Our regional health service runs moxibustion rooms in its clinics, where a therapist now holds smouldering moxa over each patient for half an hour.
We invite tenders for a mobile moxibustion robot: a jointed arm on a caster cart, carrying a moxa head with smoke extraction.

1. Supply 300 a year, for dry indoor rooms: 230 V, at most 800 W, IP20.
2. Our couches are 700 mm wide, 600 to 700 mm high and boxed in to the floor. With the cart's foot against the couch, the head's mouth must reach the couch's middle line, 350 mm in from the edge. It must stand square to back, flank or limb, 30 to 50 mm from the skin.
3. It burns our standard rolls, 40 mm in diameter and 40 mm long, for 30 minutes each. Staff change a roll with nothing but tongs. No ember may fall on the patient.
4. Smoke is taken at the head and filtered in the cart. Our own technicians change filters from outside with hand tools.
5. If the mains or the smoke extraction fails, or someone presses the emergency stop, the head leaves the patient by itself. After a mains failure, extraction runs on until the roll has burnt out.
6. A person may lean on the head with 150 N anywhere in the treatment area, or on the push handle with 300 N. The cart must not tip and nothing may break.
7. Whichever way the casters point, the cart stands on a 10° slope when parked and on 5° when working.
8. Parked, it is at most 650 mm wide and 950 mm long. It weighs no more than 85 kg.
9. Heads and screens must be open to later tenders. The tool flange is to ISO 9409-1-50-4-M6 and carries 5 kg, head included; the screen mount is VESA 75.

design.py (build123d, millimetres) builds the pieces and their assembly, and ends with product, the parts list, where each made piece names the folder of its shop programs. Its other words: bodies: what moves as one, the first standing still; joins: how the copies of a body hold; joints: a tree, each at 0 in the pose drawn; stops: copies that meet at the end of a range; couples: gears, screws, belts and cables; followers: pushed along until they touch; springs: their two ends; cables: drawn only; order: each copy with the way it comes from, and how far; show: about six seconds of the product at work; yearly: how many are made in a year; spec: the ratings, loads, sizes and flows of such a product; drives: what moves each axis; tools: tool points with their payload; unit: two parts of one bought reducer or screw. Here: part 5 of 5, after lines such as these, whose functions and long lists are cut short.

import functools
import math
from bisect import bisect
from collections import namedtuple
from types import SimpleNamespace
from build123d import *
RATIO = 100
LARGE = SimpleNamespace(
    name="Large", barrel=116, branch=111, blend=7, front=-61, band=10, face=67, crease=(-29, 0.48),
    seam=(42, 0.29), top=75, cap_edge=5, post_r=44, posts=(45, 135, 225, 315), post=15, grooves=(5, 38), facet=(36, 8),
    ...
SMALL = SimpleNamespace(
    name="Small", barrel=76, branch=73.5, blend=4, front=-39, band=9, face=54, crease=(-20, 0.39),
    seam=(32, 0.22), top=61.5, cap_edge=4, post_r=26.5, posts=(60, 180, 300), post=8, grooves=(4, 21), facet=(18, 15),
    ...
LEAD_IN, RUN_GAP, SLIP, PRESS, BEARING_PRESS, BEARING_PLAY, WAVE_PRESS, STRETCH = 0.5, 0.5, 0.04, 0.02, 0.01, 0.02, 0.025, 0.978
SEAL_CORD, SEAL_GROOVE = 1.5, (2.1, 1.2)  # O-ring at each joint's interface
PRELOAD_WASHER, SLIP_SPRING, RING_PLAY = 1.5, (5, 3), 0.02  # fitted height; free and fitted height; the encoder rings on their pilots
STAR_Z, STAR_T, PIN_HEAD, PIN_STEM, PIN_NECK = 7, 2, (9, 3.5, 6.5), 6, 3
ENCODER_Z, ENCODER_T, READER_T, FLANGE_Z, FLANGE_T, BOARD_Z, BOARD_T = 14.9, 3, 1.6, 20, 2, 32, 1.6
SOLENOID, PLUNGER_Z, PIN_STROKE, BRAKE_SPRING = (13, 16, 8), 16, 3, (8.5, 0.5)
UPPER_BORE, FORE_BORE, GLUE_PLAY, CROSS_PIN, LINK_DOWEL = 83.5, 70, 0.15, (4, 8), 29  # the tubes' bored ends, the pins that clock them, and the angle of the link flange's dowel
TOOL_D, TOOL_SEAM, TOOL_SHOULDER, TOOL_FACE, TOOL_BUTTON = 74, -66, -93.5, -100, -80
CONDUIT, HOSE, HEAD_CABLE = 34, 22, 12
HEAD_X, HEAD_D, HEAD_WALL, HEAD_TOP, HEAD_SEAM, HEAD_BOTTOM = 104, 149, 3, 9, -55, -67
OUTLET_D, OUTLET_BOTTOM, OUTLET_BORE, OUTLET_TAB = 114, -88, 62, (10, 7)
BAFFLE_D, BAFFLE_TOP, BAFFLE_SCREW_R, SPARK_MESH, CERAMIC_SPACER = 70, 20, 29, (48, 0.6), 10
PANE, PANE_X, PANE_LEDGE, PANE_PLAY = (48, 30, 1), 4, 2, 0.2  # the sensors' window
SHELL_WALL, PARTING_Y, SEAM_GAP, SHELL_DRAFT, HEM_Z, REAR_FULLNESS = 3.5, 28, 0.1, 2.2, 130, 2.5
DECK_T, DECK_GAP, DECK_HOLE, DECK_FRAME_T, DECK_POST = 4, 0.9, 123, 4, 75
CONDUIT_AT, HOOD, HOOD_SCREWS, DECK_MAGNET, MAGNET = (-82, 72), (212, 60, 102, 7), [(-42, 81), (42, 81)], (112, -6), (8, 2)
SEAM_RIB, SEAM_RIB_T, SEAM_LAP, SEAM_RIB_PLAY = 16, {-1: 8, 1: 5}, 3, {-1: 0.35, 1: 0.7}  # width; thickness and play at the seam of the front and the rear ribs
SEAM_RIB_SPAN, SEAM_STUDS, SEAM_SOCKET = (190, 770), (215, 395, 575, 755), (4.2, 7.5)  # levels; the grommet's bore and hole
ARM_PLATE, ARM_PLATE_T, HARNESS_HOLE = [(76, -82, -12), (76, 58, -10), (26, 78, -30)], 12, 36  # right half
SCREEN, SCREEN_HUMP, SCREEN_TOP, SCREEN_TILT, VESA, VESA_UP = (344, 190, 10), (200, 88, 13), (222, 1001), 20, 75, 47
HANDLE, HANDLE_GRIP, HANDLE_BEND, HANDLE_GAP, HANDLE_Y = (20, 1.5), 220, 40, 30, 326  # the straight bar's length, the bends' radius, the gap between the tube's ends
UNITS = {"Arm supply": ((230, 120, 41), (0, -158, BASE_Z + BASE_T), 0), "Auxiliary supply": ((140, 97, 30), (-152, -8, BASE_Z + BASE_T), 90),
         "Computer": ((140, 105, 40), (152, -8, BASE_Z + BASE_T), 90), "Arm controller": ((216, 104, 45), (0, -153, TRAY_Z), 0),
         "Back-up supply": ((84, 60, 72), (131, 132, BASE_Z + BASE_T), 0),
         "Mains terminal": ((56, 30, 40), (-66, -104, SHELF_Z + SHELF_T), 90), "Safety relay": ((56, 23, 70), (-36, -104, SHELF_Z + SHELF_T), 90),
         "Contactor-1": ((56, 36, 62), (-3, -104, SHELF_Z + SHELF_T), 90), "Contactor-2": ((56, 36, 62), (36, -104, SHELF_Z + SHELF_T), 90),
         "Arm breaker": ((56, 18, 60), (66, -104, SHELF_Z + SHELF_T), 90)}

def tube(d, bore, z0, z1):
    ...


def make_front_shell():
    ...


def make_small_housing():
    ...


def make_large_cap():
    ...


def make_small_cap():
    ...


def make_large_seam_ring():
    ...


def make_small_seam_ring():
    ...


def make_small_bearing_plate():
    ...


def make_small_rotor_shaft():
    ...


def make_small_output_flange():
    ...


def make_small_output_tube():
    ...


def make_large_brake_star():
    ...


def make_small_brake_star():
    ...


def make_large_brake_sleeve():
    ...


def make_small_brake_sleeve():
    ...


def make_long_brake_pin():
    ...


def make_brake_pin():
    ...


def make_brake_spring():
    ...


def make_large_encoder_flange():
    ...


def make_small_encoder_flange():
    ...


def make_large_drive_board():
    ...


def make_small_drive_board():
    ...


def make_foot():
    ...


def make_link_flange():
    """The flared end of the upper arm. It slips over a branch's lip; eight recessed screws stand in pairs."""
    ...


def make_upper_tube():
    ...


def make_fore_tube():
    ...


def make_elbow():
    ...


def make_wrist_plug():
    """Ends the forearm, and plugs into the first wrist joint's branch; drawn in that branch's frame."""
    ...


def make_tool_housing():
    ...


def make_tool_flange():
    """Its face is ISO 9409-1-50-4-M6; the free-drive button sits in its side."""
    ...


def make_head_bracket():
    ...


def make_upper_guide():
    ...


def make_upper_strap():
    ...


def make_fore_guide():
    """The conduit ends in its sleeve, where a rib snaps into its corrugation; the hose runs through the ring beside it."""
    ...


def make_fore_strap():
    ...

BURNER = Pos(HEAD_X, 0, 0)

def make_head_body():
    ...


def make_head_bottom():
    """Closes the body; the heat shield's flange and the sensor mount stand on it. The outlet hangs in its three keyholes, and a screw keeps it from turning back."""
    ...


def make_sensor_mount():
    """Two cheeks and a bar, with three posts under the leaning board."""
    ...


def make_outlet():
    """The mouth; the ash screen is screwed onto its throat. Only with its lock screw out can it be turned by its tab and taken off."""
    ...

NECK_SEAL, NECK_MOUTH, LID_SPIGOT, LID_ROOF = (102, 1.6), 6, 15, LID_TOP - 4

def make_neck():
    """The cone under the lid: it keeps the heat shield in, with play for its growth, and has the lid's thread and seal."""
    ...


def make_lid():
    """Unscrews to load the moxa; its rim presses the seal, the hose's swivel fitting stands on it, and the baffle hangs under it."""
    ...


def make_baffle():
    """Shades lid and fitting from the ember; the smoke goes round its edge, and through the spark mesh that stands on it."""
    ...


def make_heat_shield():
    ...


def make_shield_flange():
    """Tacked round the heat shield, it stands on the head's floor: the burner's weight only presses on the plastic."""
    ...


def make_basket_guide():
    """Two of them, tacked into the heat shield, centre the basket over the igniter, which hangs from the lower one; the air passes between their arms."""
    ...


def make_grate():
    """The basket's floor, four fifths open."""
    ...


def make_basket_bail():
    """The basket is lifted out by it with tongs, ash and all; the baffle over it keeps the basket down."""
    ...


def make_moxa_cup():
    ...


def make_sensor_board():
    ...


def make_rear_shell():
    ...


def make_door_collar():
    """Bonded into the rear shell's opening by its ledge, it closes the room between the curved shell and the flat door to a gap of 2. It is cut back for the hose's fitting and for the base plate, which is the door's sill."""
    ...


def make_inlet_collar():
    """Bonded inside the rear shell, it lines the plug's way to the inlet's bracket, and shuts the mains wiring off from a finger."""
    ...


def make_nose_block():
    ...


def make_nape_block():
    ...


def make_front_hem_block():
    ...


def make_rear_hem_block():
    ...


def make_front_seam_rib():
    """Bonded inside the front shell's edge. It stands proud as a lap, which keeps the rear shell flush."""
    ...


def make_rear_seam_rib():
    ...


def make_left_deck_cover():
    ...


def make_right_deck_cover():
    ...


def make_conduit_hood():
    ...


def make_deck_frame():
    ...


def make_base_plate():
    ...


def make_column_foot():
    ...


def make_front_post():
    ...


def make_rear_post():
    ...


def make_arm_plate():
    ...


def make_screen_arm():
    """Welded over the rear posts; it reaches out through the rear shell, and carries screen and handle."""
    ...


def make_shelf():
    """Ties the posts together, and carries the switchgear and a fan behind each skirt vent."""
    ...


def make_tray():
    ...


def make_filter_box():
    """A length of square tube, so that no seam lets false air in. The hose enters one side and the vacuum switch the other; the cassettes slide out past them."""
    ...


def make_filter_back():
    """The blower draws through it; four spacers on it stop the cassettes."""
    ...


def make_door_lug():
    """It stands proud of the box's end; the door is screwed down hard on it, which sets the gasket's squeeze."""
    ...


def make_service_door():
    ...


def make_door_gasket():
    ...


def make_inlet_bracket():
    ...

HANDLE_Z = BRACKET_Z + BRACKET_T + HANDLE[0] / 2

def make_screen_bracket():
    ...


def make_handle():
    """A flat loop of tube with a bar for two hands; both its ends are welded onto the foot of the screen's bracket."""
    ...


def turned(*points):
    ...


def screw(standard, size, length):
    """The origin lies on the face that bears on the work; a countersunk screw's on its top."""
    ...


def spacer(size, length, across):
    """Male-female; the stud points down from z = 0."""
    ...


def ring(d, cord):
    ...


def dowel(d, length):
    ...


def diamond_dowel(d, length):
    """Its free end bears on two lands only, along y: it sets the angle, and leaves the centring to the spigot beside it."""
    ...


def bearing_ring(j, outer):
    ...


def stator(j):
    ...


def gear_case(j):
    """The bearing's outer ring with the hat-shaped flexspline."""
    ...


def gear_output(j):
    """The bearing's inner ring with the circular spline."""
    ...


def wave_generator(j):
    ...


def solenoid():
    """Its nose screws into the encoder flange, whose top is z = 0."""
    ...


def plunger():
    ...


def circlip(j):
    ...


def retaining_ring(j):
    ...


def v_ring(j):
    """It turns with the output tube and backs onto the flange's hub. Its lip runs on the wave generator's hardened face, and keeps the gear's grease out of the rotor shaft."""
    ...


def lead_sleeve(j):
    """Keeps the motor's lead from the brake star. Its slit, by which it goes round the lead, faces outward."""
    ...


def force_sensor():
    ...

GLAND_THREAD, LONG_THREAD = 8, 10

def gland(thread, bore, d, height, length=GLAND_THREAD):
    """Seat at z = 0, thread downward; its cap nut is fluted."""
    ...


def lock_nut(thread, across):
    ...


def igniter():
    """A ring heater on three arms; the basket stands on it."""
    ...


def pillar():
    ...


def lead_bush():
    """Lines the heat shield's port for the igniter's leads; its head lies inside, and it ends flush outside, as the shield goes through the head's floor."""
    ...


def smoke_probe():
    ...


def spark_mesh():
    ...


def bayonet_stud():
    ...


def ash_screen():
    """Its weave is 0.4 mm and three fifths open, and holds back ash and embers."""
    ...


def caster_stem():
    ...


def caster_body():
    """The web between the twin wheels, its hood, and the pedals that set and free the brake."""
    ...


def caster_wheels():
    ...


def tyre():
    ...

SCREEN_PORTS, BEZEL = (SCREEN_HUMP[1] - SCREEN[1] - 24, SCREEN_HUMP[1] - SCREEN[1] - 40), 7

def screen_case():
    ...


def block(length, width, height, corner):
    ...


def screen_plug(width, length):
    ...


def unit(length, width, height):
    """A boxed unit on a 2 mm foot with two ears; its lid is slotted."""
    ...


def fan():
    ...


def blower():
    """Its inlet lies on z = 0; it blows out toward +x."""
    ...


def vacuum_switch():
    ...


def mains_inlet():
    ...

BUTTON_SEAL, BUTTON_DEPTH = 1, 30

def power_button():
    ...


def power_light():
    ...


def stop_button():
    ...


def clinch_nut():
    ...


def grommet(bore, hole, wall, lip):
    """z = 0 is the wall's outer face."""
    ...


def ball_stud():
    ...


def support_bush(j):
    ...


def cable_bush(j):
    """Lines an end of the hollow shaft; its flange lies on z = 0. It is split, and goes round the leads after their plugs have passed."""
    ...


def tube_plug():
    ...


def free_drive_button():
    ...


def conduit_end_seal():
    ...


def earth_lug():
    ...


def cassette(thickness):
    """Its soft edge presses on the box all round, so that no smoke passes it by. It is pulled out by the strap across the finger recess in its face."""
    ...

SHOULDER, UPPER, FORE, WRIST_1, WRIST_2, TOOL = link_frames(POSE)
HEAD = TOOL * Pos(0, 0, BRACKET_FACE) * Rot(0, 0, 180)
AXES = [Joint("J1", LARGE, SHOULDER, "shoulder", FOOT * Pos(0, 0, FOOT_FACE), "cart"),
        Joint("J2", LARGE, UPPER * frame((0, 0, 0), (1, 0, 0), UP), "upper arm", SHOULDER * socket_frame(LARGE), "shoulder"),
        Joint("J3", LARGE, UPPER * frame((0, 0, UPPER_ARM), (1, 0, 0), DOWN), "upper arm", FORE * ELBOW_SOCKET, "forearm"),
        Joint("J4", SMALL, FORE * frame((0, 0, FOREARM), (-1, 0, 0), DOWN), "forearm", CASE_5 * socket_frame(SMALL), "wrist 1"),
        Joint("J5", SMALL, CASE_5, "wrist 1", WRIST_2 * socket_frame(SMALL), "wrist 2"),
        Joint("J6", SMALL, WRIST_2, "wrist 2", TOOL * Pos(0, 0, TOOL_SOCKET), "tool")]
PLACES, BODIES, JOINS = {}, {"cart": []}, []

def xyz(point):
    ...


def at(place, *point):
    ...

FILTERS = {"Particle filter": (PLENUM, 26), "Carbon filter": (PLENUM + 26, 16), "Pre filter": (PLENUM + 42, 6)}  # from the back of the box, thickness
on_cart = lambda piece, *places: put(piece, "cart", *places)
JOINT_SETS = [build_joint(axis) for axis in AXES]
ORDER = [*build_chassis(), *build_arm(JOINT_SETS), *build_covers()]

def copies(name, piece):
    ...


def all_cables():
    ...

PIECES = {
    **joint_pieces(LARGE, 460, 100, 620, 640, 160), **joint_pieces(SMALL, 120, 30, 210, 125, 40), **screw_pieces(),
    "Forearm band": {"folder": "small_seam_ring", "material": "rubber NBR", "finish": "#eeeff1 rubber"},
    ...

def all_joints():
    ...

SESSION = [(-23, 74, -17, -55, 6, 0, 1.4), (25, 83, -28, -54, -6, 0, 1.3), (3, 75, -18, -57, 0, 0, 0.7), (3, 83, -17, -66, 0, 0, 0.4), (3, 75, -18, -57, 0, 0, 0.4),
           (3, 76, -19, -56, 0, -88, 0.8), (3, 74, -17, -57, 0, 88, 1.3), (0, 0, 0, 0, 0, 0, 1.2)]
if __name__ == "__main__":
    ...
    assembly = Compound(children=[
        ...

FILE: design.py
        *copies("Large cable bush", cable_bush(LARGE)),  # Large cable bush
        *copies("Brake spring", make_brake_spring()),  # Brake spring
        *copies("Long brake pin", make_long_brake_pin()),  # Long brake pin
        *copies("Large brake sleeve", make_large_brake_sleeve()),  # Large brake sleeve
        *copies("Large brake star", make_large_brake_star()),  # Large brake star
        *copies("Large wave washer", tube(LARGE.bearing[2] - 0.3, LARGE.bearing[2] - 4.5, 0, PRELOAD_WASHER)),  # Large wave washer
        *copies("Large wave spring", tube(LARGE.washer[0], LARGE.bearing[1] + 0.2, 0, SLIP_SPRING[1])),  # Large wave spring
        *copies("Large circlip", circlip(LARGE)),  # Large circlip
        *copies("Large retaining ring", retaining_ring(LARGE)),  # Large retaining ring
        *copies("Large V-ring", v_ring(LARGE)),  # Large V-ring
        *copies("Large lead sleeve", lead_sleeve(LARGE)),  # Large lead sleeve
        *copies("Large rotor encoder ring", tube(LARGE.encoder, LARGE.bearing[1] - 1, 0, ENCODER_T)),  # Large rotor encoder ring
        *copies("Large output encoder ring", tube(LARGE.encoder, LARGE.tube[0] - 1, 0, ENCODER_T)),  # Large output encoder ring
        *copies("Large encoder flange", make_large_encoder_flange()),  # Large encoder flange
        *copies("Large rotor reader", tube(LARGE.encoder, LARGE.tube[0] + 3.1, 0, READER_T)),  # Large rotor reader
        *copies("Large output reader", tube(LARGE.encoder, LARGE.tube[0] + 6 + SLIP, 0, READER_T)),  # Large output reader
        *copies("Large support bush", support_bush(LARGE)),  # Large support bush
        *copies("Brake solenoid", solenoid()),  # Brake solenoid
        *copies("Solenoid plunger", plunger()),  # Solenoid plunger
        *copies("Large drive board", make_large_drive_board()),  # Large drive board
        *copies("Cap screw M4x35", screw("ISO4762", 4, 35)),  # Cap screw M4x35
        *copies("Cap screw M4x40", screw("ISO4762", 4, 40)),  # Cap screw M4x40
        *copies("Cap screw M5x16", screw("ISO4762", 5, 16)),  # Cap screw M5x16
        *copies("Large O-ring", ring(LARGE.socket - 3, SEAL_CORD)),  # Large O-ring
        *copies("Large dowel", dowel(LARGE.dowel[0], 8)),  # Large dowel
        *copies("Spacer M3x20", spacer(3, 20, 5)),  # Spacer M3x20
        *copies("Spacer M3x15", spacer(3, 15, 5)),  # Spacer M3x15
        *copies("Spacer M3x10", spacer(3, 10, 5)),  # Spacer M3x10
        *copies("Large cap", make_large_cap()),  # Large cap
        *copies("Button screw M3x8", screw("ISO7380", 3, 8)),  # Button screw M3x8
        *copies("Small housing", make_small_housing()),  # Small housing
        *copies("Small stator", stator(SMALL)),  # Small stator
        *copies("Small rotor shaft", make_small_rotor_shaft()),  # Small rotor shaft
        *copies("Small magnet ring", tube(SMALL.stator[1] - 1, SMALL.shaft[1], *SMALL.stator[2:])),  # Small magnet ring
        *copies("Small bearing inner ring", bearing_ring(SMALL, False)),  # Small bearing inner ring
        *copies("Small bearing outer ring", bearing_ring(SMALL, True)),  # Small bearing outer ring
        *copies("Small bearing plate", make_small_bearing_plate()),  # Small bearing plate
        *copies("Small gear case", gear_case(SMALL)),  # Small gear case
        *copies("Small gear output", gear_output(SMALL)),  # Small gear output
        *copies("Small wave generator", wave_generator(SMALL)),  # Small wave generator
        *copies("Small output flange", make_small_output_flange()),  # Small output flange
        *copies("Small output tube", make_small_output_tube()),  # Small output tube
        *copies("Small cable bush", cable_bush(SMALL)),  # Small cable bush
        *copies("Brake pin", make_brake_pin()),  # Brake pin
        *copies("Small brake sleeve", make_small_brake_sleeve()),  # Small brake sleeve
        *copies("Small brake star", make_small_brake_star()),  # Small brake star
        *copies("Small wave washer", tube(SMALL.bearing[2] - 0.3, SMALL.bearing[2] - 4.5, 0, PRELOAD_WASHER)),  # Small wave washer
        *copies("Small wave spring", tube(SMALL.washer[0], SMALL.bearing[1] + 0.2, 0, SLIP_SPRING[1])),  # Small wave spring
        *copies("Small circlip", circlip(SMALL)),  # Small circlip
        *copies("Small retaining ring", retaining_ring(SMALL)),  # Small retaining ring
        *copies("Small V-ring", v_ring(SMALL)),  # Small V-ring
        *copies("Small lead sleeve", lead_sleeve(SMALL)),  # Small lead sleeve
        *copies("Small rotor encoder ring", tube(SMALL.encoder, SMALL.bearing[1] - 1, 0, ENCODER_T)),  # Small rotor encoder ring
        *copies("Small output encoder ring", tube(SMALL.encoder, SMALL.tube[0] - 1, 0, ENCODER_T)),  # Small output encoder ring
        *copies("Small encoder flange", make_small_encoder_flange()),  # Small encoder flange
        *copies("Small rotor reader", tube(SMALL.encoder, SMALL.tube[0] + 3.1, 0, READER_T)),  # Small rotor reader
        *copies("Small output reader", tube(SMALL.encoder, SMALL.tube[0] + 6 + SLIP, 0, READER_T)),  # Small output reader
        *copies("Small support bush", support_bush(SMALL)),  # Small support bush
        *copies("Small drive board", make_small_drive_board()),  # Small drive board
        *copies("Cap screw M3x30", screw("ISO4762", 3, 30)),  # Cap screw M3x30
        *copies("Cap screw M3x10", screw("ISO4762", 3, 10)),  # Cap screw M3x10
        *copies("Small O-ring", ring(SMALL.socket - 3, SEAL_CORD)),  # Small O-ring
        *copies("Small dowel", dowel(SMALL.dowel[0], 8)),  # Small dowel
        *copies("Spacer M3x8", spacer(3, 8, 5)),  # Spacer M3x8
        *copies("Small cap", make_small_cap()),  # Small cap
        *copies("Base plate", make_base_plate()),  # Base plate
        *copies("Caster stem", caster_stem()),  # Caster stem
        *copies("Caster body", caster_body()),  # Caster body
        *copies("Caster wheels", caster_wheels()),  # Caster wheels
        *copies("Caster tyre", tyre()),  # Caster tyre
        *copies("Tray", make_tray()),  # Tray
        *copies("Clinch nut", clinch_nut()),  # Clinch nut
        *copies("Arm supply", unit(*UNITS["Arm supply"][0])),  # Arm supply
        *copies("Button screw M4x10", screw("ISO7380", 4, 10)),  # Button screw M4x10
        *copies("Auxiliary supply", unit(*UNITS["Auxiliary supply"][0])),  # Auxiliary supply
        *copies("Computer", unit(*UNITS["Computer"][0])),  # Computer
        *copies("Arm controller", unit(*UNITS["Arm controller"][0])),  # Arm controller
        *copies("Button screw M4x8", screw("ISO7380", 4, 8)),  # Button screw M4x8
        *copies("Inlet bracket", make_inlet_bracket()),  # Inlet bracket
        *copies("Mains inlet", mains_inlet()),  # Mains inlet
        *copies("Earth lug", earth_lug()),  # Earth lug
        *copies("Column foot", make_column_foot()),  # Column foot
        *copies("Front post", make_front_post()),  # Front post
        *copies("Rear post", make_rear_post()),  # Rear post
        *copies("Shelf", make_shelf()),  # Shelf
        *copies("Screen arm", make_screen_arm()),  # Screen arm
        *copies("Arm plate", make_arm_plate()),  # Arm plate
        *copies("Cap screw M8x40", screw("ISO4762", 8, 40)),  # Cap screw M8x40
        *copies("Mains terminal", unit(*UNITS["Mains terminal"][0])),  # Mains terminal
        *copies("Safety relay", unit(*UNITS["Safety relay"][0])),  # Safety relay
        *copies("Contactor", unit(*UNITS["Contactor-1"][0])),  # Contactor
        *copies("Back-up supply", unit(*UNITS["Back-up supply"][0])),  # Back-up supply
        *copies("Vacuum switch", vacuum_switch()),  # Vacuum switch
        *copies("Arm breaker", unit(*UNITS["Arm breaker"][0])),  # Arm breaker
        *copies("Fan", fan()),  # Fan
        *copies("Cap screw M4x30", screw("ISO4762", 4, 30)),  # Cap screw M4x30
        *copies("Filter box", make_filter_box()),  # Filter box
        *copies("Filter back", make_filter_back()),  # Filter back
        *copies("Door lug", make_door_lug()),  # Door lug
        *copies("Blower", blower()),  # Blower
        *copies("Button screw M4x12", screw("ISO7380", 4, 12)),  # Button screw M4x12
        *copies("Gland nut M25", lock_nut(25, 30)),  # Gland nut M25
        *copies("Box fitting", gland(25, HOSE + 0.2, 33, 29)),  # Box fitting
        *copies("Harness grommet", grommet(11, HARNESS_HOLE, ARM_PLATE_T, 2.5)),  # Harness grommet
        *copies("Deck frame", make_deck_frame()),  # Deck frame
        *copies("Cable gland", gland(20, HEAD_CABLE + 0.2, 26, 21)),  # Cable gland
        *copies("Dowel 6x12", dowel(6, 12)),  # Dowel 6x12
        *copies("Foot", make_foot()),  # Foot
        *copies("Cap screw M8x25", screw("ISO4762", 8, 25)),  # Cap screw M8x25
        *copies("Deck spacer", spacer(4, DECK_POST, 7)),  # Deck spacer
        *copies("Countersunk screw M4x10", screw("ISO10642", 4, 10)),  # Countersunk screw M4x10
        *copies("Countersunk screw M4x14", screw("ISO10642", 4, 14)),  # Countersunk screw M4x14
        *copies("Large seam ring", make_large_seam_ring()),  # Large seam ring
        *copies("Link flange", make_link_flange()),  # Link flange
        *copies("Upper tube", make_upper_tube()),  # Upper tube
        *copies("Cross pin", dowel(*CROSS_PIN)),  # Cross pin
        *copies("Cap screw M4x20", screw("ISO4762", 4, 20)),  # Cap screw M4x20
        *copies("Elbow", make_elbow()),  # Elbow
        *copies("Fore tube", make_fore_tube()),  # Fore tube
        *copies("Wrist plug", make_wrist_plug()),  # Wrist plug
        *copies("Countersunk screw M3x10", screw("ISO10642", 3, 10)),  # Countersunk screw M3x10
        *copies("Forearm band", make_small_seam_ring()),  # Forearm band
        *copies("Small seam ring", make_small_seam_ring()),  # Small seam ring
        *copies("Tool housing", make_tool_housing()),  # Tool housing
        *copies("Tool flange", make_tool_flange()),  # Tool flange
        *copies("Free drive button", free_drive_button()),  # Free drive button
        *copies("Cap screw M3x12", screw("ISO4762", 3, 12)),  # Cap screw M3x12
        *copies("Upper guide", make_upper_guide()),  # Upper guide
        *copies("Upper strap", make_upper_strap()),  # Upper strap
        *copies("Tapping screw 2.9x13", screw("TAPPING", 2.9, 13)),  # Tapping screw 2.9x13
        *copies("Fore guide", make_fore_guide()),  # Fore guide
        *copies("Fore strap", make_fore_strap()),  # Fore strap
        *copies("Conduit end seal", conduit_end_seal()),  # Conduit end seal
        *copies("Dowel 6x10", diamond_dowel(6, 10)),  # Dowel 6x10
        *copies("Force sensor", force_sensor()),  # Force sensor
        *copies("Cap screw M6x16", screw("ISO4762", 6, 16)),  # Cap screw M6x16
        *copies("Head bracket", make_head_bracket()),  # Head bracket
        *copies("Head body", make_head_body()),  # Head body
        *copies("Neck", make_neck()),  # Neck
        *copies("Gland nut M20", lock_nut(20, 24)),  # Gland nut M20
        *copies("Head bottom", make_head_bottom()),  # Head bottom
        *copies("Insert M3", tube(4, 3, -4, 0)),  # Insert M3
        *copies("Magnet", turned((0, 0), (MAGNET[0], 0, 0.2), (*MAGNET, 0.2), (0, MAGNET[1]))),  # Magnet
        *copies("Grate", make_grate()),  # Grate
        *copies("Moxa cup", make_moxa_cup()),  # Moxa cup
        *copies("Outlet", make_outlet()),  # Outlet
        *copies("Ash screen", ash_screen()),  # Ash screen
        *copies("Heat shield", make_heat_shield()),  # Heat shield
        *copies("Shield flange", make_shield_flange()),  # Shield flange
        *copies("Igniter pillar", pillar()),  # Igniter pillar
        *copies("Button screw M3x6", screw("ISO7380", 3, 6)),  # Button screw M3x6
        *copies("Lead bush", lead_bush()),  # Lead bush
        *copies("Smoke probe", smoke_probe()),  # Smoke probe
        *copies("Sensor window", block(*PANE, 2)),  # Sensor window
        *copies("Basket guide", make_basket_guide()),  # Basket guide
        *copies("Basket bail", make_basket_bail()),  # Basket bail
        *copies("Baffle", make_baffle()),  # Baffle
        *copies("Spark mesh", spark_mesh()),  # Spark mesh
        *copies("Bayonet stud", bayonet_stud()),  # Bayonet stud
        *copies("Button screw M3x5", screw("ISO7380", 3, 5)),  # Button screw M3x5
        *copies("Button screw M3x12", screw("ISO7380", 3, 12)),  # Button screw M3x12
        *copies("Sensor mount", make_sensor_mount()),  # Sensor mount
        *copies("Sensor board", make_sensor_board()),  # Sensor board
        *copies("Tapping screw 2.9x9.5", screw("TAPPING", 2.9, 9.5)),  # Tapping screw 2.9x9.5
        *copies("Ceramic spacer", spacer(3, CERAMIC_SPACER, 6)),  # Ceramic spacer
        *copies("Igniter", igniter()),  # Igniter
        *copies("Moxa roll", turned((0, 0), (40, 0), (40, 40), (0, 40))),  # Moxa roll
        *copies("Lid", make_lid()),  # Lid
        *copies("Lid fitting", gland(25, HOSE + 0.2, 33, 29, LONG_THREAD)),  # Lid fitting
        *copies("Lid seal", ring(97, 2)),  # Lid seal
        *copies("Front shell", make_front_shell()),  # Front shell
        *copies("Nose block", make_nose_block()),  # Nose block
        *copies("Front hem block", make_front_hem_block()),  # Front hem block
        *copies("Insert M4", tube(5, 4, -6, 0)),  # Insert M4
        *copies("Power button", power_button()),  # Power button
        *copies("Power light", power_light()),  # Power light
        *copies("Button seal", tube(26, 22, 0, BUTTON_SEAL)),  # Button seal
        *copies("Button nut", lock_nut(22, 27)),  # Button nut
        *copies("Stop button", stop_button()),  # Stop button
        *copies("Rear shell", make_rear_shell()),  # Rear shell
        *copies("Door collar", make_door_collar()),  # Door collar
        *copies("Inlet collar", make_inlet_collar()),  # Inlet collar
        *copies("Nape block", make_nape_block()),  # Nape block
        *copies("Rear hem block", make_rear_hem_block()),  # Rear hem block
        *copies("Front seam rib", make_front_seam_rib()),  # Front seam rib
        *copies("Rear seam rib", make_rear_seam_rib()),  # Rear seam rib
        *copies("Ball stud", ball_stud()),  # Ball stud
        *copies("Stud grommet", grommet(*SEAM_SOCKET, SEAM_RIB_T[1], 1)),  # Stud grommet
        *copies("Hose grommet", grommet(HOSE + 0.4, HOSE + 3, SHELL_WALL + 1, 2.5)),  # Hose grommet
        *copies("Cap screw M5x20", screw("ISO4762", 5, 20)),  # Cap screw M5x20
        *copies("Particle filter", cassette(FILTERS["Particle filter"][1])),  # Particle filter
        *copies("Carbon filter", cassette(FILTERS["Carbon filter"][1])),  # Carbon filter
        *copies("Pre filter", cassette(FILTERS["Pre filter"][1])),  # Pre filter
        *copies("Door gasket", make_door_gasket()),  # Door gasket
        *copies("Service door", make_service_door()),  # Service door
        *copies("Left deck cover", make_left_deck_cover()),  # Left deck cover
        *copies("Right deck cover", make_right_deck_cover()),  # Right deck cover
        *copies("Conduit hood", make_conduit_hood()),  # Conduit hood
        *copies("Screen", screen_case()),  # Screen
        *copies("Video plug", screen_plug(18, 32)),  # Video plug
        *copies("Touch plug", screen_plug(10, 16)),  # Touch plug
        *copies("Screen bracket", make_screen_bracket()),  # Screen bracket
        *copies("Handle", make_handle()),  # Handle
        *copies("Tube plug", tube_plug()),  # Tube plug
        *copies("Screen glass", block(SCREEN[0] - 2 * BEZEL - 2.2, SCREEN[1] - 2 * BEZEL - 2.2, 2, 0.5)),  # Screen glass
        *copies("Button screw M6x12", screw("ISO7380", 6, 12)),  # Button screw M6x12
    ])

product = {
    "name": "Moxibustion robot", "yearly": 300, "pieces": PIECES, "bodies": BODIES, "joins": JOINS, "joints": all_joints(),
    "couples": [{"follows": axis.name + " rotor", "drive": axis.name, "ratio": -RATIO, "between": [parts.wave, parts.output], "unit": True} for axis, parts in zip(AXES, JOINT_SETS)],
    "followers": [{"joint": axis.name + " brake", "between": parts.push, "toward": 1} for axis, parts in zip(AXES, JOINT_SETS)],
    "stops": [{"joint": axis.name + " plunger", "at": end, "between": parts.solenoid} for axis, parts in zip(AXES, JOINT_SETS) for end in (0, PIN_STROKE)],
    "springs": [{"copy": parts.spring, "from": [axis.case_body, xyz(parts.brake.position)], "to": [axis.name + " brake", xyz(at(parts.brake, 0, 0, PIN_HEAD[1]))]} for axis, parts in zip(AXES, JOINT_SETS)],
    # J2 gives 40 to 50 N m over the bed and its rated 83 stretched out; with the whole payload there it gives 114, for short times only
    "drives": [{"joint": axis.name, "by": [parts.stator, parts.magnets], "rated": axis.size.rated, "peak": axis.size.peak, "speed": 180, "brake": True} for axis, parts in zip(AXES, JOINT_SETS)],
    "tools": [{"on": "Tool flange-1", "at": xyz(at(TOOL, 0, 0, TOOL_FACE)), "payload_kg": 3.4}],
    # Supply rails
    #   230 V 4 A: fused inlet with cord lock, mains filter, arm supply; base plate and column each have an earth wire under a screw of its own
    #   48 V 15.5 A: arm supply to back-up supply, which feeds the auxiliary supply (3 A) and the arm
    #   48 V 12.5 A: back-up supply, 13 A breaker, two contactors in series, arm controller, then the red pair (1.5 mm2, XT30 plugs) from drive board to drive board
    #   48 V 6.3 A: a 7 A fuse on J3's board, then the wrist's red pair (0.5 mm2, Nano-Fit plugs). The blue CAN pair runs beside both, and is terminated in the controller and on J6's board
    #   24 V 6 A: auxiliary supply to computer, controller, safety relay, blower and left fan; the computer feeds the right fan, and the screen (12 V 1 A) by its white lead
    # Each joint's drive board: three half bridges to the motor (black lead; peak 16 A on MR30, in the wrist 3.5 A on Nano-Fit), a low-side switch to the brake solenoid (red and black leads), both encoders (flat cable)
    #   The switch chops the 48 V for the solenoid's 12 V coil: 38 V for 0.1 s push the pin clear while the motor eases the star off it, then 10.5 V hold it
    #   24 V 3.3 A, the igniter's alone: auxiliary supply, both instant contacts of the safety relay, vacuum switch, then the controller's heater input and the head cable (orange leads)
    # Stop button: yellow lead to the safety relay, which cuts the igniter at once and signals the controller. That lifts the head 150 off the skin in 0.8 s, where 0.07 of the 1.3 kW/m2 are left, and stops.
    #   After 1.5 s the relay drops both contactors (a blue lead each), and the brake pins spring up into standing stars; the blower runs on. The mirror contacts (grey loop) bar a reset if a contactor has welded
    # If the mains fail, the back-up supply sounds and signals the controller (blue lead), which lifts the head likewise and parks. Its 50 Wh run blower, sensors and screen (75 W) for 40 minutes; a roll burns for 30
    # Draught: the vacuum switch reads the suction ahead of the filters, about 350 Pa. A dead blower or a blocked filter takes it under its window, a clogged mesh or kinked hose over it, and the igniter is dead.
    #   Then, or without the blower's tacho (yellow lead), or with smoke over 120 C at the probe in the heat shield, the controller lifts the head and warns. Power button: grey lead to the controller
    # Head cable: igniter (3.3 A), smoke probe, thermal array, range sensor and three pointers. Force sensor: black lead, plugged to the head cable in the fore guide. Free-drive button: black lead to the button input of J6's board
    # Smoke: outlet, heat shield, round the baffle, spark mesh, lid, grey hose, filter box (pre, carbon and particle filter), blower, skirt vents; about 6 m3/h
    "cables": all_cables(), "order": ORDER,
    "show": [{"move": {axis.name: angle for axis, angle in zip(AXES, row)}, "seconds": row[-1]} for row in SESSION],
    "spec": {"grams": 85000,
             "flows": [{"of": "air", "in": xyz(at(HEAD * BURNER, 0, 0, OUTLET_BOTTOM + 3)), "out": xyz(at(HEAD * BURNER, 0, 0, LID_ROOF - 8))}],
             "volts": 230, "watts": 800, "ip": 20, "mates": [["Tool flange-1", "PCD 50"], ["Screen bracket-1", "VESA 75"]], "hot": {"Moxa roll-1": 500, "Igniter-1": 400},
             "loads": [{"on": "Handle-1", "newtons": 300, "way": [0, 0, -1], "at": [0, HANDLE_Y + 2 * HANDLE_BEND, HANDLE_Z]},  # someone leans on it
                       {"on": "Head body-1", "newtons": 150, "way": [0, 0, -1], "at": xyz(at(HEAD * BURNER, 0, 0, HEAD_TOP))}]}}  # the arm is guided by its head
